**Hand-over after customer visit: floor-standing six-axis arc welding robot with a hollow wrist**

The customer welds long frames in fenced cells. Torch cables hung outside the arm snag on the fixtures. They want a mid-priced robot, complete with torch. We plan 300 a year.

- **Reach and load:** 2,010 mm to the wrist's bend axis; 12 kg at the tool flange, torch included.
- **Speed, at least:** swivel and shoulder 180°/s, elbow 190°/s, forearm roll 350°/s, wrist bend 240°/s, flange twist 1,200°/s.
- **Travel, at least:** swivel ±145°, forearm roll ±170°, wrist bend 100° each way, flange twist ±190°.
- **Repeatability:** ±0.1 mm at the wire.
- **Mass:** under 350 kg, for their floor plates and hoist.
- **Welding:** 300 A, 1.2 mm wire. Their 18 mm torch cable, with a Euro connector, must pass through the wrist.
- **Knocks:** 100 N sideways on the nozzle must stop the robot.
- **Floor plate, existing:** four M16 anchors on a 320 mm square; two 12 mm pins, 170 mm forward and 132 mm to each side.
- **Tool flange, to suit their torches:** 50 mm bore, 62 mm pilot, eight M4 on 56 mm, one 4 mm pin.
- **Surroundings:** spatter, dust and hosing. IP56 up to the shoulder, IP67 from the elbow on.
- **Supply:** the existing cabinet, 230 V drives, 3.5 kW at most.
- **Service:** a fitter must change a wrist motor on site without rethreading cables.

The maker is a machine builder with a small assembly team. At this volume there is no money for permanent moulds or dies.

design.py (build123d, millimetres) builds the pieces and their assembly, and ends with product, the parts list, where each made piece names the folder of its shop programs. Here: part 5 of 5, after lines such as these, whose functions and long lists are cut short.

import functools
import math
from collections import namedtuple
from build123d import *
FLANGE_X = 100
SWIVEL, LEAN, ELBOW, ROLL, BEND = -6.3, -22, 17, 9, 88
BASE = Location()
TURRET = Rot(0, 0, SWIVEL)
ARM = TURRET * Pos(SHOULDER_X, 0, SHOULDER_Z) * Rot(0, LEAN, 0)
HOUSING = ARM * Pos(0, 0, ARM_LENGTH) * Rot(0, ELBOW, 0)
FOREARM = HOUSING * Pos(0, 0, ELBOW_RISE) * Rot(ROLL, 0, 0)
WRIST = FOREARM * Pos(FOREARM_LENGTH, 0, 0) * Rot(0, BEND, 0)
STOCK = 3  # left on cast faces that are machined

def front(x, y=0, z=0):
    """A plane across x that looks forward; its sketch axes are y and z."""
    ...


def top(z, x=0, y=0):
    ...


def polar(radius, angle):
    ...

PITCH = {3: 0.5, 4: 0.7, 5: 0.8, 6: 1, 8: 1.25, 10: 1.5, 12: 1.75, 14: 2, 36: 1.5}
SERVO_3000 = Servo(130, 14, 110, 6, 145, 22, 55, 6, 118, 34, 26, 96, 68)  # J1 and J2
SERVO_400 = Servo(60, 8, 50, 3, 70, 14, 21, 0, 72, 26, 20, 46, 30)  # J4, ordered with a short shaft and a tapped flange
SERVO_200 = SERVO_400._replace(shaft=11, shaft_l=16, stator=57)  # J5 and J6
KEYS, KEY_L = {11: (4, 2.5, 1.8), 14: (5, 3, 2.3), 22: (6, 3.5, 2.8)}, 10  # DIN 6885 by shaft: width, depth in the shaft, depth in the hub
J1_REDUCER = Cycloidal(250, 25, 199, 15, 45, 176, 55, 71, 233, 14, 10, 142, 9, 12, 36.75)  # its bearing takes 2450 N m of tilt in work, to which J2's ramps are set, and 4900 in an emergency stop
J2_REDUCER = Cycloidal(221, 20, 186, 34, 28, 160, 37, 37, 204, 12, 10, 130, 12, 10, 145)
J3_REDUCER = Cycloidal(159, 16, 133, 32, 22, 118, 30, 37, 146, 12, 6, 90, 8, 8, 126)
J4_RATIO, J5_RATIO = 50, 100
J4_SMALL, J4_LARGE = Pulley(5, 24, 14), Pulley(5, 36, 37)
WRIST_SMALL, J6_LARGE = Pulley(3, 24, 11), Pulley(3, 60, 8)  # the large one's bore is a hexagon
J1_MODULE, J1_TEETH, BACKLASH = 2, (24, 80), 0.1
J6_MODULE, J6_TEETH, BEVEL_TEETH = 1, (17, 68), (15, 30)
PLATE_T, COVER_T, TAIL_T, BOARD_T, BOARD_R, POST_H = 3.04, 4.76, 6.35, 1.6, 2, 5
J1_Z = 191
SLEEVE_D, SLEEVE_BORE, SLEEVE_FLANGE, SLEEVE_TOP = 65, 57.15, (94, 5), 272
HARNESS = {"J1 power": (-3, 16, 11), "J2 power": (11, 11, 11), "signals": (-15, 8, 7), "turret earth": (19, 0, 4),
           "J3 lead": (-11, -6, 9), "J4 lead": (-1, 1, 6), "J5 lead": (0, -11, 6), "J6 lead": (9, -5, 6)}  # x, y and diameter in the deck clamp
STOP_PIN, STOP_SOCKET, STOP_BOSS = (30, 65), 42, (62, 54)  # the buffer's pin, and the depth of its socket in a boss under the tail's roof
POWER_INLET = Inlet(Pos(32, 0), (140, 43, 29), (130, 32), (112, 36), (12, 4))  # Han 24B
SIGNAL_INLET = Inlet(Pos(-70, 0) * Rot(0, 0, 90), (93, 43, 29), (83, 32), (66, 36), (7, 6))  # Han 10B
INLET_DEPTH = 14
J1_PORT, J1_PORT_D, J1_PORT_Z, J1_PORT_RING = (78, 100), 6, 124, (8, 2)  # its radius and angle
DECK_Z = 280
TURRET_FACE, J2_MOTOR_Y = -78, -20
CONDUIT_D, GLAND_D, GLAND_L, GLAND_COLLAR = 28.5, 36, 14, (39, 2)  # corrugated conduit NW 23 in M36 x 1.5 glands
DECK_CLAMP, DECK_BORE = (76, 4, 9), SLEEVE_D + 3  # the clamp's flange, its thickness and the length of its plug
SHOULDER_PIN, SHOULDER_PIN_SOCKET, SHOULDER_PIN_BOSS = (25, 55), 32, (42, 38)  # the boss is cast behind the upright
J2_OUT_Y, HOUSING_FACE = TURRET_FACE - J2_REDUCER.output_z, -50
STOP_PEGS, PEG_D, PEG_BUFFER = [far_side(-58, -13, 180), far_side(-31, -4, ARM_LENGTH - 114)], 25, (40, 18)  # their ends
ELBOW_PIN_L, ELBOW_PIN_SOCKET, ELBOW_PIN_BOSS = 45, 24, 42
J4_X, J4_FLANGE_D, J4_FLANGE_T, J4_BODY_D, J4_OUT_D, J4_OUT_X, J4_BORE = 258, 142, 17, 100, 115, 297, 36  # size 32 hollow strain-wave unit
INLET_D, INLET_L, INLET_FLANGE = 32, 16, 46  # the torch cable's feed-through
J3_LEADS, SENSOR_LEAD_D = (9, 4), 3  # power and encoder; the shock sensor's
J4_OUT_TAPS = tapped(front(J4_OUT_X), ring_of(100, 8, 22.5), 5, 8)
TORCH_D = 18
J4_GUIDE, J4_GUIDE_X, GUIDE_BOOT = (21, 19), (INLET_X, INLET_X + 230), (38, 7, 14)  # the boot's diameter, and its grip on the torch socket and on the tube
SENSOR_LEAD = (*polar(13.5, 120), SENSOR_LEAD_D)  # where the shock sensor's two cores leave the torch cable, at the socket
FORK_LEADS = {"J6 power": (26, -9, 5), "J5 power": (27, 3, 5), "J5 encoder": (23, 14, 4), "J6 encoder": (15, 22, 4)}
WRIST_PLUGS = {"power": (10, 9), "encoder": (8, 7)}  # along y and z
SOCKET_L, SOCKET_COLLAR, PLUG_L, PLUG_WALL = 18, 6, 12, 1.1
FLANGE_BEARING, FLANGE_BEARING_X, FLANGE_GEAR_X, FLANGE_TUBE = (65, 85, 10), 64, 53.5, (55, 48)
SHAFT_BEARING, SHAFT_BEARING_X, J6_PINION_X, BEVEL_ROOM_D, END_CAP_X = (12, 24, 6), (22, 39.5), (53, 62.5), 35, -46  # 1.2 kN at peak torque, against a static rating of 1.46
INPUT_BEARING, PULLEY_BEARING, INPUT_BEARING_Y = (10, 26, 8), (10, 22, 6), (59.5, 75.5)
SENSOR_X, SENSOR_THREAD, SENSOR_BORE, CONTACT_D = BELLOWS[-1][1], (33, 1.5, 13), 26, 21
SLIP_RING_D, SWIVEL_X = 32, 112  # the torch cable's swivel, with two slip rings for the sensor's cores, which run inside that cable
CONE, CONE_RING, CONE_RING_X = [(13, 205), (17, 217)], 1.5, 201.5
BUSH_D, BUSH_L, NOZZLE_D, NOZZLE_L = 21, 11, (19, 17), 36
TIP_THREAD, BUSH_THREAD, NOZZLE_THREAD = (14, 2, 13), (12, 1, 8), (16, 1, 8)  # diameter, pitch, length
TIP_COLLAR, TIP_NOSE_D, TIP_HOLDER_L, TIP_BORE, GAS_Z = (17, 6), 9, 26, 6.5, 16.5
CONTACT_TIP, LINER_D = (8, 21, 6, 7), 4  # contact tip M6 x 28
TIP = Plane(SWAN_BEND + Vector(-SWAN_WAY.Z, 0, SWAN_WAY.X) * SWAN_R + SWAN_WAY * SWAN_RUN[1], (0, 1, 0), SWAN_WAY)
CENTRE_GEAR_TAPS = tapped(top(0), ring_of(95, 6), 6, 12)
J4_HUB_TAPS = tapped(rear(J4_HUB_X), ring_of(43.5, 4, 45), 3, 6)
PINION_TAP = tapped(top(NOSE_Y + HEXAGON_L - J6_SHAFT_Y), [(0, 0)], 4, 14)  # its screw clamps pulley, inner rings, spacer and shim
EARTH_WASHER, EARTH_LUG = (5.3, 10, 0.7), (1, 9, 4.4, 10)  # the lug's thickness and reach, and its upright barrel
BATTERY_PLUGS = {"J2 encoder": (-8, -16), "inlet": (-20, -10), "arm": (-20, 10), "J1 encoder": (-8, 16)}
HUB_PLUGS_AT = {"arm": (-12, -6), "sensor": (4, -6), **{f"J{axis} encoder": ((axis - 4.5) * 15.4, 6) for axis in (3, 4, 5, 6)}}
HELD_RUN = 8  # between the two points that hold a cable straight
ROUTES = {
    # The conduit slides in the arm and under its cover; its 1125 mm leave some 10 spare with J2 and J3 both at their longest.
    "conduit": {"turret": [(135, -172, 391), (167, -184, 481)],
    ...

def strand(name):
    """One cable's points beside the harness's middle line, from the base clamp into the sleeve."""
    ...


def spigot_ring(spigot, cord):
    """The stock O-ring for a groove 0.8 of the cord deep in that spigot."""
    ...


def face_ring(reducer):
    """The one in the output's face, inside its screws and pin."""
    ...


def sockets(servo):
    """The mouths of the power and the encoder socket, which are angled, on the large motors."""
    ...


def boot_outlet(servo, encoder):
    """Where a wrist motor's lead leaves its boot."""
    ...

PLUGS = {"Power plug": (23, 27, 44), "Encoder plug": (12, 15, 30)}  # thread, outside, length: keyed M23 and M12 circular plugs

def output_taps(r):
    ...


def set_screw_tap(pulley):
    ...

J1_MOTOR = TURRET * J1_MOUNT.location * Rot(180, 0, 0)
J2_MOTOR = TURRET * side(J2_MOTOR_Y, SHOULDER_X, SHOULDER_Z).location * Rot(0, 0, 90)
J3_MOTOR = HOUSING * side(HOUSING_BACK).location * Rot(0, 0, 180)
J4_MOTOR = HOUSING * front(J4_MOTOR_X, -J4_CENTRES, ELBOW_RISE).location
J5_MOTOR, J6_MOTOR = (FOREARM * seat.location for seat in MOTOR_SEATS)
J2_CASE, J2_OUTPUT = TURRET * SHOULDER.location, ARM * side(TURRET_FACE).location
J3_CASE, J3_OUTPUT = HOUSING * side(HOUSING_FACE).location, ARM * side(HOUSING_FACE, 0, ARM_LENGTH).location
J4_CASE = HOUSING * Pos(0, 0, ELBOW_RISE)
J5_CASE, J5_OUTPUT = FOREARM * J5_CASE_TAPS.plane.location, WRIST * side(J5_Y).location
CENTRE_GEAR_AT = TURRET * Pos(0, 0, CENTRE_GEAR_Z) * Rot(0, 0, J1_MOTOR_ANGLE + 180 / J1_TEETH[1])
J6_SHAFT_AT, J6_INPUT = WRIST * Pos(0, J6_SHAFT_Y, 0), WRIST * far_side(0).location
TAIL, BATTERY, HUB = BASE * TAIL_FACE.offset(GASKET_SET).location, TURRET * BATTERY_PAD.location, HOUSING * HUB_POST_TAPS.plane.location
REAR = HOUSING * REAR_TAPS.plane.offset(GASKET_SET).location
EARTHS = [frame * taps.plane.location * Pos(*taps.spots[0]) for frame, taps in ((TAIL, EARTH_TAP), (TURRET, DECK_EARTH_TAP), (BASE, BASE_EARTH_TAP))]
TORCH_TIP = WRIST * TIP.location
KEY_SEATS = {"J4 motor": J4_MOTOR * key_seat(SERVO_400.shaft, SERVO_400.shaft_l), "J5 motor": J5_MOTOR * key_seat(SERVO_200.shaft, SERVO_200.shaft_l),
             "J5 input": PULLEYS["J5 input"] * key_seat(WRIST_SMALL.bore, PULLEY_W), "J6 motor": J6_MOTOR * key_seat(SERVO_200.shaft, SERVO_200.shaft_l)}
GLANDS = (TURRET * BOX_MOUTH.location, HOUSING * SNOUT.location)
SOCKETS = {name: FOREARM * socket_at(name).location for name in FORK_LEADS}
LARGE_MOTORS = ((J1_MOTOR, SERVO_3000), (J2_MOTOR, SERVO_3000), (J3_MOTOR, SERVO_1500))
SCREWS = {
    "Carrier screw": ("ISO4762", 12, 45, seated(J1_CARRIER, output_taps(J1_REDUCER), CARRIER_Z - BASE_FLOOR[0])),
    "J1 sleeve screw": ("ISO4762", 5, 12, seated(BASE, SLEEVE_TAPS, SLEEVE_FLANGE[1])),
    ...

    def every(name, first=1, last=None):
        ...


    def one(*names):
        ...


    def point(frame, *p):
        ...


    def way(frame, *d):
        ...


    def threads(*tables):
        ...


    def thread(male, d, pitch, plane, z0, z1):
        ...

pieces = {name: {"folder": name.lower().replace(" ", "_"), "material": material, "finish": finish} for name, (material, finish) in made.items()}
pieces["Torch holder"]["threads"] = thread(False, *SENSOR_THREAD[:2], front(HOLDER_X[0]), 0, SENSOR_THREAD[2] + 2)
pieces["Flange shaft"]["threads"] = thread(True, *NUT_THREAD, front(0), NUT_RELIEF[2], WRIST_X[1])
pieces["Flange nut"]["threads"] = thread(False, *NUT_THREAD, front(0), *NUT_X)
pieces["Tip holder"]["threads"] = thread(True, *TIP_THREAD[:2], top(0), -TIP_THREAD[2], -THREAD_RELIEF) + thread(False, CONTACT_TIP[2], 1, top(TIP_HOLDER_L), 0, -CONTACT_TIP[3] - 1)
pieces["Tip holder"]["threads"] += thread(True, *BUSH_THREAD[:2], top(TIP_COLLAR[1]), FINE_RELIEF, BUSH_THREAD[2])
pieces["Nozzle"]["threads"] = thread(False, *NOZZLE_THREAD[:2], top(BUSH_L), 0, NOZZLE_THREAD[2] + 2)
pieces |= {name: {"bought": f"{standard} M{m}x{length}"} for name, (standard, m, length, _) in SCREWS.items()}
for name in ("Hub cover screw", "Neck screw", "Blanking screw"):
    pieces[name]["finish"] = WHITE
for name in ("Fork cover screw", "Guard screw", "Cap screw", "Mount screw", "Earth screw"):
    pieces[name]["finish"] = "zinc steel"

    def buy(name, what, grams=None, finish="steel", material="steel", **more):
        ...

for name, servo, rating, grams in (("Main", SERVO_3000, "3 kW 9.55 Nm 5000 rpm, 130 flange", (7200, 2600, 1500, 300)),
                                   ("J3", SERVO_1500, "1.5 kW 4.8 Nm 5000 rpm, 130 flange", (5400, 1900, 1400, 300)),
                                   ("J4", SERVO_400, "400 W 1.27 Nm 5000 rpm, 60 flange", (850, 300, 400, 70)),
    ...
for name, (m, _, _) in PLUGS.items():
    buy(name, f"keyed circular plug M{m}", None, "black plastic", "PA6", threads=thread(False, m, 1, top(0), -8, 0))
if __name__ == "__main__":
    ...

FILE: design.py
    for axis, r, size, parts, grams in (("J1", J1_REDUCER, "100C, hollow", ("carrier", "input shaft"), (8500, 10000, 1300)),
                                        ("J2", J2_REDUCER, "125N", ("output", "input gear"), (5600, 8000, 350)),
                                        ("J3", J3_REDUCER, "42N", ("output", "input gear"), (2600, 3500, 350))):
        what = f"cycloidal reducer size {size}, {r.ratio}:1, with angular-contact main bearings"
        buy(f"{axis} case", what, grams[0], "blackened steel")
        buy(f"{axis} {parts[0]}", what, grams[1], threads=threads(output_taps(r)))
        buy(f"{axis} {parts[1]}", what, grams[2], threads=threads(CENTRE_GEAR_TAPS) if axis == "J1" else [])
        pieces[f"{axis} O-ring"] = {"bought": "ORING {}x{}".format(*spigot_ring(r.spigot, 3))}
    pieces |= {f"{name} O-ring": {"bought": "ORING {}x{}".format(*ring)} for name, ring in (
        ("Motor", spigot_ring(SERVO_3000.pilot, 2)), ("Sleeve", spigot_ring(SLEEVE_D, 2)), ("Carrier", face_ring(J1_REDUCER)), ("Output", face_ring(J2_REDUCER)),
        ("Port", J1_PORT_RING), ("Clamp", spigot_ring(DECK_BORE, 2)), ("Swan", spigot_ring(CONE[0][0], CONE_RING)))}
    for part, grams, taps in (("case", 1400, ()), ("output", 1200, [J4_OUT_TAPS]), ("wave generator", 500, [J4_HUB_TAPS])):
        buy(f"J4 {part}", f"strain wave reducer size 32, hollow, {J4_RATIO}:1, with crossed-roller bearing", grams, threads=threads(*taps))
    for part, grams in (("case", 340), ("output", 200), ("wave generator", 130)):
        buy(f"J5 {part}", f"strain wave reducer size 20, flat, {J5_RATIO}:1, with crossed-roller bearing", grams)
    for name, pulley, flanges in (("J4 motor pulley", J4_SMALL, "two flanges"), ("Wrist pulley", WRIST_SMALL, "two flanges"), ("J5 pulley", WRIST_SMALL, "one flange")):
        buy(name, f"timing pulley HTD {pulley.pitch}M {pulley.teeth} teeth, {flanges}, bore {pulley.bore} with keyway", None, "aluminium", "aluminium", threads=threads(set_screw_tap(pulley)))
    for name, pulley in (("J4 key", J4_SMALL), ("Wrist key", WRIST_SMALL)):
        buy(name, "parallel key DIN 6885 A {0} x {0} x {1}".format(KEYS[pulley.bore][0], KEY_L))
    buy("J6 pulley", f"steel timing pulley HTD {J6_LARGE.pitch}M {J6_LARGE.teeth} teeth, one flange, counterbored, hexagon bore {J6_LARGE.bore}")
    for name, size in (("J4 belt", "365-5M-9"), ("J5 belt", "627-3M-9"), ("J6 belt", "546-3M-9")):
        buy(name, f"timing belt HTD {size}", None, "black rubber", "rubber")
    for ring in ("inner", "outer"):  # all are sealed (2RS), which the short names leave out
        pieces |= {f"{name} bearing {ring}": {"bought": f"BEARING {size}"} for name, size in (("J5", 6901), ("Input", 6000), ("Pulley", 6900), ("Shaft", 6901))}
        buy(f"Pilot bearing {ring}", "miniature ball bearing 688-2RS, 8 x 16 x 5", 2)
        buy(f"Trunnion bearing {ring}", "thin-section ball bearing 6810-2RS, 50 x 65 x 7", 26)
        buy(f"Flange bearing {ring}", "angular-contact ball bearing 71813 AC, 65 x 85 x 10, one of a preloaded back-to-back pair", 63)
    pieces |= {name: {"bought": f"ISO2338 {size}"} for name, size in (("Output pin", "8x20"), ("Neck pin", "6x14"), ("Flange pin", "4x10"))}
    buy("Cross pin", "grooved pin ISO 8740 3 x 16")  # its ridges, which hold it in the hole, are not drawn
    for name, size in (("Stop pin", STOP_PIN), ("Shoulder stop pin", SHOULDER_PIN), ("Elbow stop pin", (PEG_D, ELBOW_PIN_L))):
        buy(name, "hardened dowel pin {} m6 x {}".format(*size))
    buy("Pinion shim", "shim ring 10 x 14, 0.5 or as needed")
    buy("Wheel shim", "shim ring DIN 988 20 x 28, 0.5 or as needed")
    buy("Wave washer", "wave spring washer for ball bearings, 12 x 15.8 x 0.2, free height 1.5", None, "steel", "spring steel", flexible=True)
    buy("J5 circlip", "retaining ring for bores DIN 472 24 x 1.2", None, "blackened steel", "spring steel", flexible=True)
    buy("Bevel pinion", "hardened bevel pinion shaft, module 1, 15 teeth, lapped with its wheel", threads=threads(PINION_TAP))
    buy("Bevel wheel", "hardened bevel gear, module 1, 30 teeth, lapped with its pinion")
    buy("J1 seal", "radial shaft seal 65 x 80 x 8", None, "black rubber", "rubber NBR")
    buy("Flange seal", "radial shaft seal 70 x 80 x 5", None, "black rubber", "rubber NBR")
    buy("Tube seal", "radial shaft seal 55 x 63 x 5", None, "black rubber", "rubber NBR")
    buy("End cap", "sealing end cap 35 x 7, rubber over a steel cup", None, "black rubber", "rubber NBR")
    buy("Power inlet", "heavy-duty connector Han 46 EE in a 24B housing, 500 V 16 A, motor power and brakes", 330, "grey paint", "aluminium")
    buy("Signal inlet", "heavy-duty connector Han 42 DD in a 10B housing, coded, 24 V, encoders and sensor", 220, "grey paint", "aluminium")
    buy("Buffer", "polyurethane buffer sleeve 50 x 30 x 24", None, "black plastic", "TPU")
    buy("Arm buffer", "polyurethane buffer sleeve 40 x 25 x 18", None, "black plastic", "TPU")
    buy("Shoulder buffer", "polyurethane buffer sleeve 40 x 25 x 18, undyed", None, "white plastic", "TPU")
    buy("Conduit gland", "conduit gland NW 23, M36 x 1.5, with multi-cable sealing insert", 25, "black plastic", "PA6", threads=thread(True, GLAND_D, PITCH[GLAND_D], top(0), 0, -GLAND_L))
    for name, what in (("Power grommet", "30 for a 9 mm cable"), ("Encoder grommet", "16 for a 4 mm cable"), ("Signal grommet", "22 for four leads"),
                       ("Torch grommet", "32 for a 22 tube, with a wiper"), ("Harness bush", "40 for five cables"), ("Lead clamp", "70 for four leads and a 22 tube")):
        buy(name, f"split cable grommet {what}", None, "black rubber", "rubber")
    buy("Harness clamp", "split cable entry plate 68, IP66, with sealing strain-relief inserts for eight cables", None, "black plastic", "PA6")
    buy("Base clamp", "split cable clamp block with strain-relief inserts for eight cables", None, "black plastic", "PA6")
    buy("Grommet strip", "split cable grommet for four leads, 58 x 18", None, "black rubber", "rubber")
    buy("Guide boot", "rubber reducing sleeve 32 to 21, with a hole for a lead", None, "black rubber", "rubber")
    for kind, what in (("power", "300 V 5 A"), ("encoder", "50 V, screened")):
        for half in ("socket", "plug"):
            buy(f"Wrist {kind} {half}", f"keyed latching 6-pole panel {half}, {what}", None, "black plastic", "PA6")
    buy("Earth lug", "crimp ring lug M5, 4 mm2, for the earth wire", None, "zinc steel", "copper")
    buy("Earth washer", "serrated lock washer DIN 6798 A 5.3", None, "zinc steel", "spring steel")
    buy("Board spacer", "spacer 3.2 x 6 x 5", None, "white plastic", "PA6")
    buy("Torch socket", "Euro torch connector socket, 500 A, insulated, with two control contacts, M32", 160, "black plastic", "brass", threads=thread(True, INLET_D, 1.5, top(0), 0, -INLET_L))
    buy("Socket nut", "lock nut M32 x 1.5", None, "black plastic", "PA6", threads=thread(False, INLET_D, 1.5, top(0), 0, 5))
    sensor = "torch shock sensor with bellows, 24 V break contact, and insulated 500 A swivel for the torch cable with two slip rings"
    buy("Shock sensor", sensor, 680, "black rubber", "aluminium", threads=thread(True, *SENSOR_THREAD[:2], front(SENSOR_X), 0, SENSOR_THREAD[2]))
    buy("Sensor sleeve", sensor, None, "black plastic", "PPS-GF40")
    buy("Sensor slip ring", sensor, None, "black plastic", "PPS-GF40")
    buy("Sensor contact", sensor, None, "brass", "brass")
    neck = "robot MIG torch neck, 22 degrees, 350 A, gas-cooled, with insulated jacket and keyed seat"
    buy("Swan neck", neck, None, "chrome", "stainless steel 304")
    buy("Swan sheath", neck, None, "black plastic", "PTFE")
    buy("Swan core", neck, None, "copper", "copper", threads=thread(False, *TIP_THREAD[:2], TIP, 0, -TIP_THREAD[2] - 3))
    buy("Nozzle bush", "nozzle insulator, glass-silicone, 300 C, M12 x 1 and M16 x 1", None, "black plastic", "glass",
        threads=thread(False, *BUSH_THREAD[:2], top(TIP_COLLAR[1]), 0, BUSH_THREAD[2] + 2) + thread(True, *NOZZLE_THREAD[:2], top(BUSH_L), 0, NOZZLE_THREAD[2]))
    buy("Contact tip", "MIG contact tip M6 x 28, for 1.2 mm wire", None, "copper", "copper", threads=thread(True, CONTACT_TIP[2], 1, top(0), 0, -CONTACT_TIP[3]))

    def motor(name, k=1, parts=("stator", "brake", "encoder")):
        return [f"{name} {part}-{k}" for part in parts]

    def pair(name, count=2):
        return every(name, 1, count)

    bodies = {
        "base": one("Base"),
        "turret": [*one("Turret", "J1 case", "J1 O-ring", "J1 seal", "Harness bush", "Cable box", "Conduit gland", "Battery board", "Grommet strip", "Battery cover",
                        "Battery gasket", "Harness clamp", "Clamp O-ring", "J2 case", "J2 O-ring", "Shoulder stop pin", "Shoulder buffer"),
                   *every("Deck clamp screw"), *motor("Main", 1), *motor("Main", 2),
                   *every("Grease plug", 1, 3), "Earth washer-2", "Earth lug-2", "Earth screw-2",
                   *pair("Motor O-ring"), *pair("Power plug"), *pair("Encoder plug"), *pair("Board spacer", 4), *pair("Board screw", 4), *pair("Motor screw", 8),
                   *every("J1 case screw"), *every("J2 case screw"), *every("Box screw"), *every("Battery cover screw")],
        "J1 input": [*one("J1 input shaft", "Centre gear"), *every("Centre gear screw")],
        "J1 rotor": one("Main rotor", "J1 pinion", "Pinion washer", "Pinion screw"),
        "J2 rotor": ["Main rotor-2", *one("J2 input gear", "Input gear screw")],
        "lower arm": [*one("Lower arm", "Elbow stop pin", "J2 output", "J3 output", "Shoulder cover", "Elbow cover", "Conduit guard"), *every("Output pin", 2, 3), *pair("Output O-ring"),
                      *every("Grease plug", 4, 5), *pair("Arm buffer"),
                      *every("J2 output screw"), *every("J3 output screw"), *every("Hub cover screw"), *every("Guard screw")],
        "elbow": [*one("Elbow housing", "J3 case", "J3 O-ring", "Elbow cap", "Encoder board", "Rear cover", "Torch socket", "Socket nut", "Motor bracket", "J4 belt", "J4 case"),
                  *motor("J3"), *motor("J4"),
                  "Motor O-ring-3", "Power plug-3", "Encoder plug-3", "Conduit gland-2", *one("Power grommet", "Encoder grommet", "Signal grommet", "Cap gasket", "Rear gasket"), "Grease plug-6",
                  *one("Guide boot", "J4 guide"), "Blanking screw-2",
                  *every("Board spacer", 5, 6), *every("Board screw", 5), *every("Motor screw", 9),
                  *pair("Small motor screw", 4), *every("J3 case screw"), *every("J4 case screw"), *every("Bracket screw"), *every("Cap screw"), *every("Rear cover screw")],
        "J3 rotor": [*one("J3 rotor", "J3 input gear"), "Input gear screw-2"],
        "J4 rotor": one("J4 rotor", "J4 key", "J4 motor pulley", "Pulley screw"),
        "J4 input": [*one("J4 wave generator", "J4 pulley"), *every("J4 pulley screw")],
        "forearm": [*one("Neck", "Fork", "Lead clamp", "Torch grommet", "J4 output", "Roll flange", "J4 sleeve", "J5 belt", "J6 belt", "Near cover",
                         "Far cover", "Blanking screw", "J5 case", "J5 lid", "J5 bearing outer", "J5 circlip", "Trunnion bearing outer"),
                    *motor("Wrist", 1), *motor("Wrist", 2), *pair("Neck pin"), *pair("Motor plate"), *pair("Fork gasket"), *every("Small motor screw", 5), *every("Roll flange screw"),
                    *every("J4 sleeve screw"), *every("Neck screw"), *every("Motor plate screw"), *every("Fork cover screw"), *every("J5 case screw"),
                    *one("Fork guide", "Plug holder"), *every("Holder screw"), *[copy for kind in WRIST_PLUGS for half in ("socket", "plug") for copy in pair(f"Wrist {kind} {half}")]],
        "J5 rotor": [*one("Wrist rotor", "Wrist key", "Wrist pulley"), "Pulley screw-2"],
        "J5 input": [*one("J5 wave generator", "J5 bearing inner", "Pilot bearing inner", "J5 pulley"), "Wrist key-2", "Pulley screw-3"],
        "J6 rotor": ["Wrist rotor-2", "Wrist key-3", "Wrist pulley-2", "Pulley screw-4"],
        "wrist": [*one("Wrist body", "J5 output", "Pilot bearing outer", "Trunnion", "Trunnion bearing inner", "Input bearing outer", "Pulley bearing outer", "Bearing sleeve",
                       "Wave washer", "Wheel shim", "End cap", "Tube seal", "Flange gasket", "Flange cap", "Flange seal"), *pair("Shaft bearing outer"), *every("Sleeve lock screw"),
                  *pair("Flange bearing outer"), *every("J5 output screw"), *every("Trunnion screw"), *every("Flange cap screw"), *every("Wrist grease plug")],
        "J6 input": one("Bevel pinion", "Pinion shim", "Input bearing inner", "Input spacer", "Pulley bearing inner", "J6 pulley", "J6 pulley screw"),
        "J6 shaft": [*one("J6 shaft", "Bevel wheel", "Cross pin", "Bearing spacer"), *pair("Shaft bearing inner")],
        "flange": [*one("Flange shaft", "Flange nut", "Insulating disc", "Torch mount", "Shock sensor", "Sensor sleeve", "Sensor slip ring", "Sensor contact", "Torch holder",
                        "Swan neck", "Swan sheath", "Swan core", "Swan O-ring", "Tip holder", "Nozzle bush", "Contact tip", "Nozzle"), *pair("Flange pin", 3),
                   *pair("Flange bearing inner"), *every("Disc screw"), *every("Mount screw"), *every("Sensor screw")],
    }

    X, Y, Z = (1, 0, 0), (0, 1, 0), (0, 0, 1)
    BACK, NEAR, DOWN = (-1, 0, 0), (0, -1, 0), (0, 0, -1)

    def hinge(name, on, moves, frame, axis, at=(0, 0, 0), limits=None, pose=0):
        return {"name": name, "type": "hinge", "on": on, "moves": moves, "at": point(frame, *at), "axis": way(frame, *axis), **({"range": [v - pose for v in limits]} if limits else {})}

    joints = [
        hinge("J1", "base", "turret", TURRET, Z, (0, 0, J1_Z), (-165, 165), SWIVEL),
        hinge("J2", "turret", "lower arm", ARM, Y, (0, TURRET_FACE, 0), (-80, 145), LEAN),
        hinge("J3", "lower arm", "elbow", HOUSING, Y, (0, HOUSING_FACE, 0), (-145, 75), ELBOW),
        hinge("J4", "elbow", "forearm", FOREARM, X, (J4_X, 0, 0), (-190, 190), ROLL),
        hinge("J5", "forearm", "wrist", WRIST, Y, (0, 0, 0), (-120, 140), BEND),
        hinge("J6", "wrist", "flange", WRIST, X, (FLANGE_BEARING_X, 0, 0), (-220, 220)),
        hinge("J1 input", "turret", "J1 input", CENTRE_GEAR_AT, Z), hinge("J1 rotor", "turret", "J1 rotor", J1_MOTOR, DOWN),
        hinge("J2 rotor", "turret", "J2 rotor", J2_MOTOR, DOWN), hinge("J3 rotor", "elbow", "J3 rotor", J3_MOTOR, DOWN),
        hinge("J4 input", "elbow", "J4 input", J4_CASE, X, (J4_X, 0, 0)), hinge("J4 rotor", "elbow", "J4 rotor", J4_MOTOR, Z),
        hinge("J5 input", "forearm", "J5 input", J5_CASE, DOWN), hinge("J5 rotor", "forearm", "J5 rotor", J5_MOTOR, DOWN),
        hinge("J6 shaft", "wrist", "J6 shaft", J6_SHAFT_AT, X, (SHAFT_BEARING_X[0], 0, 0)), hinge("J6 input", "wrist", "J6 input", J6_INPUT, Z, (0, 0, INPUT_BEARING_Y[1])),
        hinge("J6 rotor", "forearm", "J6 rotor", J6_MOTOR, Z),
    ]
    couples = [
        {"follows": "J1 input", "drive": "J1", "ratio": J1_REDUCER.ratio, "between": one("J1 input shaft", "J1 carrier"), "unit": True},
        {"follows": "J1 rotor", "drive": "J1 input", "ratio": -J1_TEETH[1] / J1_TEETH[0], "between": one("J1 pinion", "Centre gear")},
        {"follows": "J2 rotor", "drive": "J2", "ratio": J2_REDUCER.ratio, "between": one("J2 input gear", "J2 output"), "unit": True},
        {"follows": "J3 rotor", "drive": "J3", "ratio": -J3_REDUCER.ratio, "between": one("J3 input gear", "J3 output"), "unit": True},
        {"follows": "J4 input", "drive": "J4", "ratio": -J4_RATIO, "between": one("J4 wave generator", "J4 output"), "unit": True},
        {"follows": "J4 rotor", "drive": "J4 input", "between": one("J4 motor pulley", "J4 pulley"), "belt": "J4 belt-1"},
        {"follows": "J5 input", "drive": "J5", "ratio": -J5_RATIO, "between": one("J5 wave generator", "J5 output"), "unit": True},
        {"follows": "J5 rotor", "drive": "J5 input", "between": one("Wrist pulley", "J5 pulley"), "belt": "J5 belt-1"},
        {"follows": "J6 shaft", "drive": "J6", "ratio": -J6_TEETH[1] / J6_TEETH[0], "between": one("J6 shaft", "Flange shaft")},
        {"follows": "J6 input", "drive": "J6 shaft", "ratio": -BEVEL_TEETH[1] / BEVEL_TEETH[0], "between": one("Bevel pinion", "Bevel wheel")},
        {"follows": "J6 rotor", "drive": "J6 input", "between": ["Wrist pulley-2", "J6 pulley-1"], "belt": "J6 belt-1"},
    ]
    # Ratings: the motor's torque times the ratio and the gearing's efficiency, or the reducer's own rating where that is less.
    drives = [{"joint": joint, "by": motor(name, k, ("stator", "rotor")), "rated": rated, "peak": peak, "speed": speed, "brake": True, **({"with": "J5"} if joint == "J6" else {})}
              for joint, name, k, rated, peak, speed in (("J1", "Main", 1, 980, 2450, 203), ("J2", "Main", 2, 1170, 3000, 203), ("J3", "J3", 1, 410, 1020, 214),
                                                         ("J4", "J4", 1, 60, 180, 392), ("J5", "Wrist", 1, 28, 57, 276), ("J6", "Wrist", 2, 11, 30, 1356))]

    # Dowels (m6 in H7) are drawn at their nominal size; the J1 carrier, the neck's flanges, the cable box, the trunnion, the J5 lid,
    # the cases and outputs of the J4 and J5 reducers and the torch socket go on with flange sealant
    pressed = [("J1 seal", "Turret"), ("Output pin", "Base"), ("Stop pin", "Base"), ("Buffer", "Stop pin"), ("Harness bush", "Turret"),
               ("Neck pin", "Roll flange"), ("Trunnion bearing inner", "Trunnion"), ("Pilot bearing inner", "J5 wave generator"), ("Cross pin", "J6 shaft"), ("Tube seal", "Wrist body"),
               ("End cap", "Wrist body"), ("Flange seal", "Flange cap"), ("Flange pin", "Flange shaft"), ("Power grommet", "Elbow housing"), ("Encoder grommet", "Elbow housing"),
               ("Signal grommet", "Elbow housing"), ("Torch grommet", "Fork"), ("Lead clamp", "Fork"), ("Fork guide", "Lead clamp"), ("Fork guide", "Torch grommet"),
               ("Guide boot", "Torch socket"), ("J4 guide", "Guide boot"), ("Shoulder stop pin", "Turret"), ("Shoulder buffer", "Shoulder stop pin")]
    bearing_seats = [("J5", 1, "J5 wave generator", "J5 lid"), ("Input", 1, "Bevel pinion", "Trunnion"),
                     ("Pulley", 1, "Bevel pinion", "Trunnion"), ("Shaft", 2, "J6 shaft", "Bearing sleeve"), ("Flange", 2, "Flange shaft", "Wrist body")]
    joins = [[*one(*names), "press"] for names in pressed] + [[a, b, "press"] for a, b in (
        ("Output pin-2", "J2 output-1"), ("Output pin-3", "J3 output-1"), ("Neck pin-2", "Fork-1"), ("Flange pin-2", "Insulating disc-1"), ("Flange pin-3", "Torch mount-1"),
        ("Elbow stop pin-1", "Lower arm-1"), ("Arm buffer-1", "Lower arm-1"), ("Arm buffer-2", "Elbow stop pin-1"),
        *[(f"{name} bearing {ring}-{k + 1}", f"{seat}-1") for name, count, *seats in bearing_seats for k in range(count) for ring, seat in zip(("inner", "outer"), seats)])]
    joins += [[f"Wrist {kind} socket-{k}", other, "snap"] for kind in WRIST_PLUGS for k in (1, 2) for other in ("Plug holder-1", f"Wrist {kind} plug-{k}")]

    def put(copies, frame=None, direction=None, travel=40):
        copies = copies if isinstance(copies, list) else [copies if copies[0] == "@" or copies[-1].isdigit() else f"{copies}-1"]
        return {"put": copies, **({"from": way(frame, *direction), "travel": travel} if frame else {})}

    def drive(name, first=1, last=None):
        """Screws go in along their own axis."""
        _, _, length, places = SCREWS[name]
        return put(every(name, first, last), places[first - 1], Z, length + 8)

    def group(name, *steps):
        return {"group": name, "steps": list(steps)}

    def bearing(name, k=1):
        return [f"{name} bearing {ring}-{k}" for ring in ("inner", "outer")]

    def whole(name, k=1):
        return motor(name, k, ("stator", "rotor", "brake", "encoder"))

    def stretched(copy):
        return {"put": [copy], "in_place": "opened"}

    def plugs(k):
        frame, servo = LARGE_MOTORS[k - 1]
        return [put(f"{name}-{k}", frame * mouth.location, Z, 12) for name, mouth in zip(PLUGS, sockets(servo))]

    order = [
        group("J1 reducer", put(one("J1 case", "J1 carrier", "J1 input shaft")), stretched("J1 O-ring-1"), put(one("Carrier O-ring", "Port O-ring"), BASE, DOWN),
              put("Centre gear", BASE, Z), drive("Centre gear screw")),
        group("swivel", put("Turret"), put("Shoulder stop pin", TURRET, NEAR, 70), put("Shoulder buffer", TURRET, NEAR),
              put("J1 seal", BASE, DOWN, 110), put("@J1 reducer", BASE, DOWN, 100), drive("J1 case screw")),
        group("inlets", put("Connector plate"), put(one("Power inlet", "Signal inlet"), TAIL, Z), drive("Inlet screw"),
              put("Earth washer", EARTHS[0], Z), put("Earth lug", EARTHS[0], Z), drive("Earth screw", 1, 1)),
        group("sleeve", put("J1 sleeve"), stretched("Sleeve O-ring-1")),
        group("foot", put("Base"), put("Output pin", BASE, Z, 70), put("Stop pin", BASE, Z, 60), put("Buffer", BASE, Z), put("@swivel", BASE, Z, 90), drive("Carrier screw"),
              put("@sleeve", BASE, DOWN, 300), drive("J1 sleeve screw"), put("Base clamp", BASE, DOWN, 130), drive("Base clamp screw"),
              put("Earth washer-3", BASE, DOWN, 130), put("Earth lug-3", BASE, DOWN, 130), drive("Earth screw", 3),
              put("Base gasket", BASE, DOWN), put("Base cover", BASE, DOWN), drive("Base cover screw"), drive("Base grease plug")),
        group("deck clamp", put("Harness clamp"), stretched("Clamp O-ring-1")),
        put("@foot"), put("Tail gasket", TAIL, Z), put("@inlets", TAIL, Z), drive("Tail screw"), drive("Grease plug", 1, 2), drive("Grease plug", 3, 3),
        put("Earth washer-2", BASE, Z), put("Earth lug-2", BASE, Z), drive("Earth screw", 2, 2), put("@deck clamp", BASE, Z), drive("Deck clamp screw"),
        group("box", put("Cable box"), put("Conduit gland", GLANDS[0], Z)),
        put("Harness bush", TURRET, NEAR), put("@box", TURRET, NEAR), drive("Box screw"),
        group("J1 motor", put(whole("Main", 1)), stretched("Motor O-ring-1"), put("J1 pinion", J1_MOTOR, Z, 60), put("Pinion washer", J1_MOTOR, Z), drive("Pinion screw")),
        put("@J1 motor", BASE, Z, 80), drive("Motor screw", 1, 4), *plugs(1),
        group("J2 reducer", put(one("J2 case", "J2 output")), stretched("J2 O-ring-1"), put("Output O-ring-1", J2_CASE, Z), put("Output pin-2", J2_CASE, Z)),
        put("@J2 reducer", J2_CASE, Z, 60), drive("J2 case screw"),
        group("J2 motor", put(whole("Main", 2)), stretched("Motor O-ring-2"), put("J2 input gear", J2_MOTOR, Z, 60), drive("Input gear screw", 1, 1)),
        put("@J2 motor", J2_MOTOR, DOWN, 200), drive("Motor screw", 5, 8), *plugs(2),
        put(pair("Board spacer", 4), BATTERY, Z), put("Battery board", BATTERY, Z), drive("Board screw", 1, 4),
        put("Battery gasket", BATTERY, Z), put("Grommet strip", BATTERY, Z), put("Battery cover", BATTERY, Z), drive("Battery cover screw"),
        group("arm", put("Lower arm"), put("Elbow stop pin", ARM, Y), put(pair("Arm buffer"), ARM, Y)),
        put("@arm", ARM, NEAR, 60), drive("J2 output screw"), drive("Grease plug", 4, 4), put("Shoulder cover", ARM, NEAR), drive("Hub cover screw", 1, 3),
        group("J3 reducer", put(one("J3 case", "J3 output")), stretched("J3 O-ring-1"), put("Output O-ring-2", J3_CASE, Z), put("Output pin-3", J3_CASE, Z)),
        group("J3 motor", put(whole("J3")), stretched("Motor O-ring-3"), put("J3 input gear", J3_MOTOR, Z, 60), drive("Input gear screw", 2)),
        group("J4 reducer", put(one("J4 case", "J4 output", "J4 wave generator")), put("J4 pulley", HOUSING, BACK), drive("J4 pulley screw")),
        group("J4 motor", put(whole("J4")), put("Motor bracket", J4_MOTOR, Z), drive("Small motor screw", 1, 4),
              put("J4 key", KEY_SEATS["J4 motor"], Z, 8), put("J4 motor pulley", J4_MOTOR, Z), drive("Pulley screw", 1, 1)),
        group("elbow", put("Elbow housing"), put("@J3 reducer", J3_CASE, Z, 60), drive("J3 case screw"), put("@J3 motor", J3_MOTOR, DOWN, 130), drive("Motor screw", 9), *plugs(3),
              drive("Grease plug", 6), put(one("Power grommet", "Encoder grommet"), HOUSING, Y), put("Signal grommet", HOUSING, NEAR),
              put("@J4 reducer", HOUSING, X, 90), drive("J4 case screw"), put("@J4 motor", HOUSING, NEAR), drive("Bracket screw"),
              {"put": ["J4 belt-1"], "in_place": "threaded"}, put(every("Board spacer", 5, 6), HUB, Z), put("Encoder board", HUB, Z), drive("Board screw", 5)),
        put("@elbow", ARM, Y, 60), drive("J3 output screw"), drive("Grease plug", 5, 5), put("Elbow cover", ARM, NEAR), drive("Hub cover screw", 4),
        put("Roll flange", FOREARM, X), drive("Roll flange screw"), put("J4 sleeve", FOREARM, X, 110), drive("J4 sleeve screw"), put("Neck pin", FOREARM, X),
        put("Neck", FOREARM, X), drive("Neck screw", 1, 3), drive("Neck screw", 4, 6),
        group("J6 shaft", put("Bearing sleeve"), put(bearing("Shaft", 2), WRIST, X), put("J6 shaft", WRIST, X, 70), put("Bearing spacer", WRIST, BACK, 50),
              put(bearing("Shaft", 1), WRIST, BACK), put("Bevel wheel", WRIST, BACK), put("Cross pin", J6_SHAFT_AT, Z, 30)),
        group("flange", put("Flange shaft"), put(bearing("Flange", 1), WRIST, X, 50),
              put(bearing("Flange", 2), WRIST, X), put("Flange nut", WRIST, X), put("Flange pin", WRIST, X)),
        group("flange cap", put("Flange cap"), put("Flange seal", WRIST, X)),
        group("wrist", put("Wrist body"), put("Tube seal", WRIST, X, 60), put("@flange", WRIST, X, 70), put("Flange gasket", WRIST, X), put("@flange cap", WRIST, X), drive("Flange cap screw"),
              put("Wheel shim", WRIST, BACK, 110), put("@J6 shaft", WRIST, BACK, 130), drive("Sleeve lock screw"), put("End cap", WRIST, BACK),
              drive("Wrist grease plug", 1, 2), drive("Wrist grease plug", 3)),
        group("pinion", put("Bevel pinion"), put("Pinion shim", WRIST, Y), put(bearing("Input"), WRIST, Y), put("Input spacer", WRIST, Y)),
        group("trunnion", put("Trunnion"), put("@pinion", WRIST, NEAR, 50), put(bearing("Pulley"), WRIST, Y), put(bearing("Trunnion"), WRIST, NEAR)),
        group("J5 lid", put("J5 lid"), put(bearing("J5"), J5_CASE, DOWN), put("J5 circlip", J5_CASE, DOWN), put("J5 wave generator", J5_CASE, DOWN), put(bearing("Pilot"), J5_CASE, DOWN),
              put("Wrist key-2", KEY_SEATS["J5 input"], Z, 8), put("J5 pulley", J5_CASE, Z), drive("Pulley screw", 3, 3)),
        *[group(f"J{k + 4} motor", put(whole("Wrist", k)), put(f"Motor plate-{k}", frame, Z), drive("Small motor screw", 4 * k + 1, 4 * k + 4),
                put(f"Wrist key-{2 * k - 1}", KEY_SEATS[f"J{k + 4} motor"], Z, 8), put(f"Wrist pulley-{k}", frame, Z), drive("Pulley screw", 2 * k, 2 * k))
          for k, frame in ((1, J5_MOTOR), (2, J6_MOTOR))],
        group("fork", put("Fork"), put("Neck pin-2", FOREARM, BACK), put("Lead clamp", FOREARM, BACK), put("Torch grommet", FOREARM, X, 60), put("Fork guide", FOREARM, BACK, 270),
              put("@wrist", WRIST, X, 140),
              put(one("J5 case", "J5 output"), FOREARM, NEAR, 70), drive("J5 output screw"), put("Wave washer", FOREARM, NEAR, 60), put("@J5 lid", FOREARM, NEAR, 50), drive("J5 case screw"),
              put("@trunnion", FOREARM, Y, 60), drive("Trunnion screw"), put("J6 pulley", FOREARM, Y), drive("J6 pulley screw"),
              put("@J5 motor", FOREARM, NEAR, 140), drive("Motor plate screw", 1, 4), put("@J6 motor", FOREARM, Y, 140), drive("Motor plate screw", 5),
              {"put": ["J5 belt-1"], "in_place": "threaded"}, {"put": ["J6 belt-1"], "in_place": "threaded"}),
        group("sockets", put("Plug holder"), *[put(pair(f"Wrist {kind} socket"), FOREARM, X, 25) for kind in WRIST_PLUGS]),
        put("@fork", FOREARM, X), drive("Neck screw", 7, 9), drive("Neck screw", 10),
        put("@sockets", FOREARM, Y, 60), drive("Holder screw"), *[put(pair(f"Wrist {kind} plug"), FOREARM, X, 9) for kind in WRIST_PLUGS],
        put("Fork gasket-1", FOREARM, NEAR), put("Near cover", FOREARM, NEAR), drive("Fork cover screw", 1, 12),
        put("Fork gasket-2", FOREARM, Y), put("Far cover", FOREARM, Y), drive("Fork cover screw", 13), drive("Blanking screw", 1, 1), drive("Blanking screw", 2),
        group("rear cover", put("Rear cover"), put("Torch socket", REAR, Z), put("Socket nut", REAR, DOWN), put("Guide boot", REAR, DOWN), put("J4 guide", REAR, DOWN)),
        put("Rear gasket", REAR, Z), put("@rear cover", REAR, Z, 260), drive("Rear cover screw"),
        group("cap", put("Elbow cap"), put("Conduit gland-2", GLANDS[1], Z)),
        put("Cap gasket", HOUSING, NEAR, 80), put("@cap", HOUSING, NEAR, 80), drive("Cap screw"), put("Conduit guard", ARM, NEAR), drive("Guard screw"),
        put("Insulating disc", WRIST, X), drive("Disc screw"), put("Flange pin-2", WRIST, X), put("Torch mount", WRIST, X), drive("Mount screw"), put("Flange pin-3", WRIST, X),
        put(one("Shock sensor", "Sensor sleeve", "Sensor contact", "Sensor slip ring"), WRIST, X, 50), *[drive("Sensor screw", k, k) for k in (1, 2, 3)],
        group("swan neck", put(one("Swan neck", "Swan sheath", "Swan core")), stretched("Swan O-ring-1"), {"put": one("Torch holder"), "along": "Swan neck-1"}),
        put("@swan neck", WRIST, X),
        put("Tip holder", TORCH_TIP, Z), put("Nozzle bush", TORCH_TIP, Z), put("Contact tip", TORCH_TIP, Z), put("Nozzle", TORCH_TIP, Z, 50),
    ]

    # Supply, from the cabinet, which holds the main breaker, the six drives with their overcurrent trips, the fused 24 V supply and the safety board; 4.5 kVA in all:
    #   motor rails, 3 x 230 V from one drive each: J1 and J2 14 A (42 A peak) on 4 x 2.5 mm2 and three inlet pins a phase, J3 8 A (24 A) on 4 x 1.5 mm2 and two pins,
    #     J4 2.6 A (8 A) and J5, J6 1.5 A (4.5 A) on 4 x 0.5 mm2 (0.34 in the forearm) and one pin; with the brakes 45 of the 46 pins, none over 14 A at peak or 5 A for good
    #   brake rail, 24 V 3.6 A in all, from the brake output of each drive: a pair in each motor's power cable
    #   encoder rail, 24 V 0.15 A, fused, on 0.14 mm2 cores, which lose under 0.1 V; a regulator on each board makes 5 V (0.2 A for J1 and J2, 0.4 A for J3 to J6),
    #     of which the longest encoder lead loses 0.04; each axis has a data pair; 3.6 V 0.4 mA from the cell, through a diode and 100 ohms, keeps the turn counters
    #   screens: each signal cable's has a pin in its plugs, and each board bonds them to its casting through a plated screw hole; the motor cables' lie on the inlet's housing and the motors' frames
    #   shock sensor, 24 V 10 mA break contact, to an input of the safety board: over the swivel's slip rings and two cores inside the torch cable to the torch socket, then through both boards
    #   welding current, 350 A, with wire and gas: from the feeder, at the torch socket, through the sensor's contact, the neck's core and the tip holder to the contact tip;
    #     the sensor's body, the holder, the neck's jacket and the nozzle are insulated from it, and the disc insulates all of them from the arm
    #   earth: connector plate, base and turret have a stud and a wire each; elbow and forearm are bonded by the fourth core of each motor's cable, through its frame;
    #     the lower arm carries nothing electric but sheathed cables inside the insulating conduit
    # The stop buttons, door switch and enabling switch act on two channels of the safety board, which takes the drives' torque away, drops all six brakes and cuts the arc.
    # All cables that pass a joint are torsion cables for 360 degrees a metre. Each motor has a cable of its own from the inlet on.
    # The arm's leads run on through the conduit to inline plugs under the elbow cap, whose crimped contacts are clipped in after threading; they are drawn to and from the glands
    # Across the neck, where the torch cable bows above them, the wrist's four leads lie together in a polyamide braid, which is not drawn
    # The wire liner is one piece from the torch socket on, and is drawn only where it leaves the torch cable
    FRAMES = {"base": BASE, "turret": TURRET, "lower arm": ARM, "elbow": HOUSING, "forearm": FOREARM, "wrist": WRIST, "flange": WRIST}

    def terminal(body, frame, at, out):
        return body, Vector(point(frame, *at)), Vector(way(frame, *out))

    def inlet_pins(inlet, u, v=0):
        return terminal("base", TAIL * inlet.at, (u, v, TAIL_T - INLET_DEPTH), DOWN)

    def earth_lug(k):
        return terminal(("base", "turret", "base")[k], EARTHS[k], (0, EARTH_LUG[1], EARTH_WASHER[2] + EARTH_LUG[3]), Z)

    def motor_plug(k, name):
        frame, servo = LARGE_MOTORS[k - 1]
        return terminal("turret" if k < 3 else "elbow", frame * sockets(servo)[list(PLUGS).index(name)].location, (0, 0, PLUGS[name][2] - 8), Z)

    def motor_lead(body, frame, servo, encoder, angle):
        """The flying leads of the J4 motor."""
        reach, z = (servo.encoder_d / 2 - 0.5, servo.stator + servo.brake + servo.encoder / 2) if encoder else (servo.width / 2, servo.stator - 12)
        return terminal(body, frame, (*polar(reach, angle), -z), (*polar(1, angle), 0))

    def wrist_lead(name):
        """A wrist motor's own lead, from its boot to its plug."""
        boot = terminal("forearm", J5_MOTOR if "J5" in name else J6_MOTOR, boot_outlet(SERVO_200, "encoder" in name), DOWN)
        return cable(f"{name} tail", FORK_LEADS[name][2], boot, terminal("forearm", SOCKETS[name], (0, 0, PLUG_L), Z))

    def gland_floor(k, u, v):
        return terminal(("turret", "elbow")[k], GLANDS[k], (u, v, -GLAND_L), DOWN)

    def battery_plug(name):
        return terminal("turret", BATTERY, (*BATTERY_PLUGS[name], POST_H + BOARD_T + 5), BACK)

    def hub_plug(name):
        return terminal("elbow", HUB, (*HUB_PLUGS_AT[name], POST_H + BOARD_T + 2), Z)

    def stop(body, x, y, z, climb=None):
        return terminal(body, FRAMES[body], (x, y, z), Vector(X).rotate(Axis.Y, -climb)) if climb else (body, Vector(point(FRAMES[body], x, y, z)), None)

    def cable(name, d, start, end, finish="black rubber"):
        """Along its route: straight through a clamp or a guide's mouth, climbing by a point's fourth number, and elsewhere on the arc through the points on either side."""
        route = list(ROUTES[name].items())
        if name in HARNESS:
            route[1:1] = [("base", strand(name)), ("turret", [(*HARNESS[name][:2], DECK_Z + STOCK - DECK_CLAMP[2]), (*HARNESS[name][:2], DECK_Z + STOCK + DECK_CLAMP[1])])]
        stops = [start, *[stop(body, *p) for body, spots in route for p in spots], (*end[:2], -end[2])]
        through = []
        for k, (body, p, heading) in enumerate(stops):
            if heading is None:
                before, after = p - stops[k - 1][1], stops[k + 1][1] - p
                leg = min(before, after, key=lambda v: v.length)
                heading = (leg if round(leg.length) <= HELD_RUN else before / before.length ** 2 + after / after.length ** 2).normalized()
            through.append([body, [round(v, 2) for v in p], [round(v, 4) for v in heading]])
        return {"d": d, "finish": finish, "through": through}

    cables = [
        cable("conduit", CONDUIT_D, *[terminal(body, place, (0, 0, 3 - GLAND_L), Z) for body, place in zip(("turret", "elbow"), GLANDS)], "black plastic"),
        cable("earth", 4, inlet_pins(POWER_INLET, -48, 10), earth_lug(0), "green rubber"),
        cable("base earth", 4, inlet_pins(POWER_INLET, 40, 0), earth_lug(2), "green rubber"),
        cable("turret earth", 4, inlet_pins(POWER_INLET, -48, -10), earth_lug(1), "green rubber"),
        *[cable(name, HARNESS[name][2], inlet_pins(POWER_INLET, *pins), end) for name, pins, end in (
            ("J1 power", (-30, 6), motor_plug(1, "Power plug")), ("J2 power", (-14, 8), motor_plug(2, "Power plug")), ("J3 lead", (-18, -8), gland_floor(0, 8, -7)),
            ("J4 lead", (0, -8), gland_floor(0, -2, -9)), ("J5 lead", (16, -6), gland_floor(0, 9, 3)), ("J6 lead", (8, 6), gland_floor(0, 0, 0)))],
        cable("signals", 7, inlet_pins(SIGNAL_INLET, 0), battery_plug("inlet")),
        cable("J1 encoder", 6, battery_plug("J1 encoder"), motor_plug(1, "Encoder plug")),
        cable("J2 encoder", 6, battery_plug("J2 encoder"), motor_plug(2, "Encoder plug")),
        cable("arm signals", 7, battery_plug("arm"), gland_floor(0, -7, 6)),
        cable("encoder board", 7, gland_floor(1, 4, -11), hub_plug("arm")),
        cable("J3 power", J3_LEADS[0], gland_floor(1, -9, 8), motor_plug(3, "Power plug")),
        cable("J3 encoder", J3_LEADS[1], hub_plug("J3 encoder"), motor_plug(3, "Encoder plug")),
        cable("J4 power", 6, gland_floor(1, -10, -6), motor_lead("elbow", J4_MOTOR, SERVO_400, False, -90)),
        cable("J4 encoder", 4, hub_plug("J4 encoder"), motor_lead("elbow", J4_MOTOR, SERVO_400, True, 120)),
        *[cable(name, FORK_LEADS[name][2], start, terminal("forearm", SOCKETS[name], (0, 0, -SOCKET_L), DOWN)) for name, start in (
            ("J5 power", gland_floor(1, 2, 2)), ("J6 power", gland_floor(1, 6, 10)), ("J5 encoder", hub_plug("J5 encoder")), ("J6 encoder", hub_plug("J6 encoder")))],
        *[wrist_lead(name) for name in FORK_LEADS],
        cable("shock sensor", SENSOR_LEAD_D, hub_plug("sensor"), terminal("elbow", J4_CASE, (J4_GUIDE_X[0], *SENSOR_LEAD[:2]), X)),
        cable("torch", TORCH_D, terminal("elbow", REAR, (0, 0, PLATE_T - INLET_L), DOWN), terminal("flange", WRIST, (SWIVEL_X, 0, 0), BACK)),
        cable("wire liner", LINER_D, terminal("flange", WRIST, (SWIVEL_X, 0, 0), X), terminal("flange", TORCH_TIP, (0, 0, TIP_HOLDER_L - CONTACT_TIP[3]), DOWN), "steel"),
    ]
    product = {
        "name": "Six-axis arc welding robot, 2010 mm, 12 kg",
        "yearly": 300,
        "pieces": pieces, "bodies": bodies, "joins": joins, "joints": joints, "couples": couples, "drives": drives, "order": order, "cables": cables,
        "tools": [{"on": "Flange shaft-1", "at": point(WRIST, FLANGE_X, 0, 0), "payload_kg": 12}],
        "stands": False, "mounted": ["Base-1"],
        "show": [{"move": {"J1": -35, "J2": 45, "J3": 10, "J4": -9, "J5": -40, "J6": 60}, "seconds": 1.5},
                 {"move": {"J1": 0, "J2": 36, "J3": 22, "J4": 15, "J5": -42, "J6": 0}, "seconds": 1, "steady": True},
                 {"move": {"J1": 45, "J2": 45, "J3": 10, "J4": 40, "J5": -40, "J6": -170}, "seconds": 1.5, "steady": True},
                 {"move": {"J1": 60, "J2": 10, "J3": -20, "J4": 0, "J5": -10, "J6": -60}, "seconds": 1},
                 {"move": {"J1": 0, "J2": 0, "J3": 0, "J4": 0, "J5": 0, "J6": 0}, "seconds": 1.2}],
        "spec": {"grams": 313000, "volts": 230, "watts": 3500,
                 "ip": 56,
                 "loads": [{"on": "Flange shaft-1", "newtons": 120, "way": [0, 0, -1]}, {"on": "Nozzle-1", "newtons": 100, "way": [0, 1, 0]}],  # the payload; a knock that trips the sensor
                 "flows": [{"of": "argon", "bar": 0.1, "in": point(WRIST, SWIVEL_X + 3, 0, 0), "out": point(TORCH_TIP, 5.5, 0, BUSH_L + NOZZLE_L - 3), "bore": 1.5}]},
    }
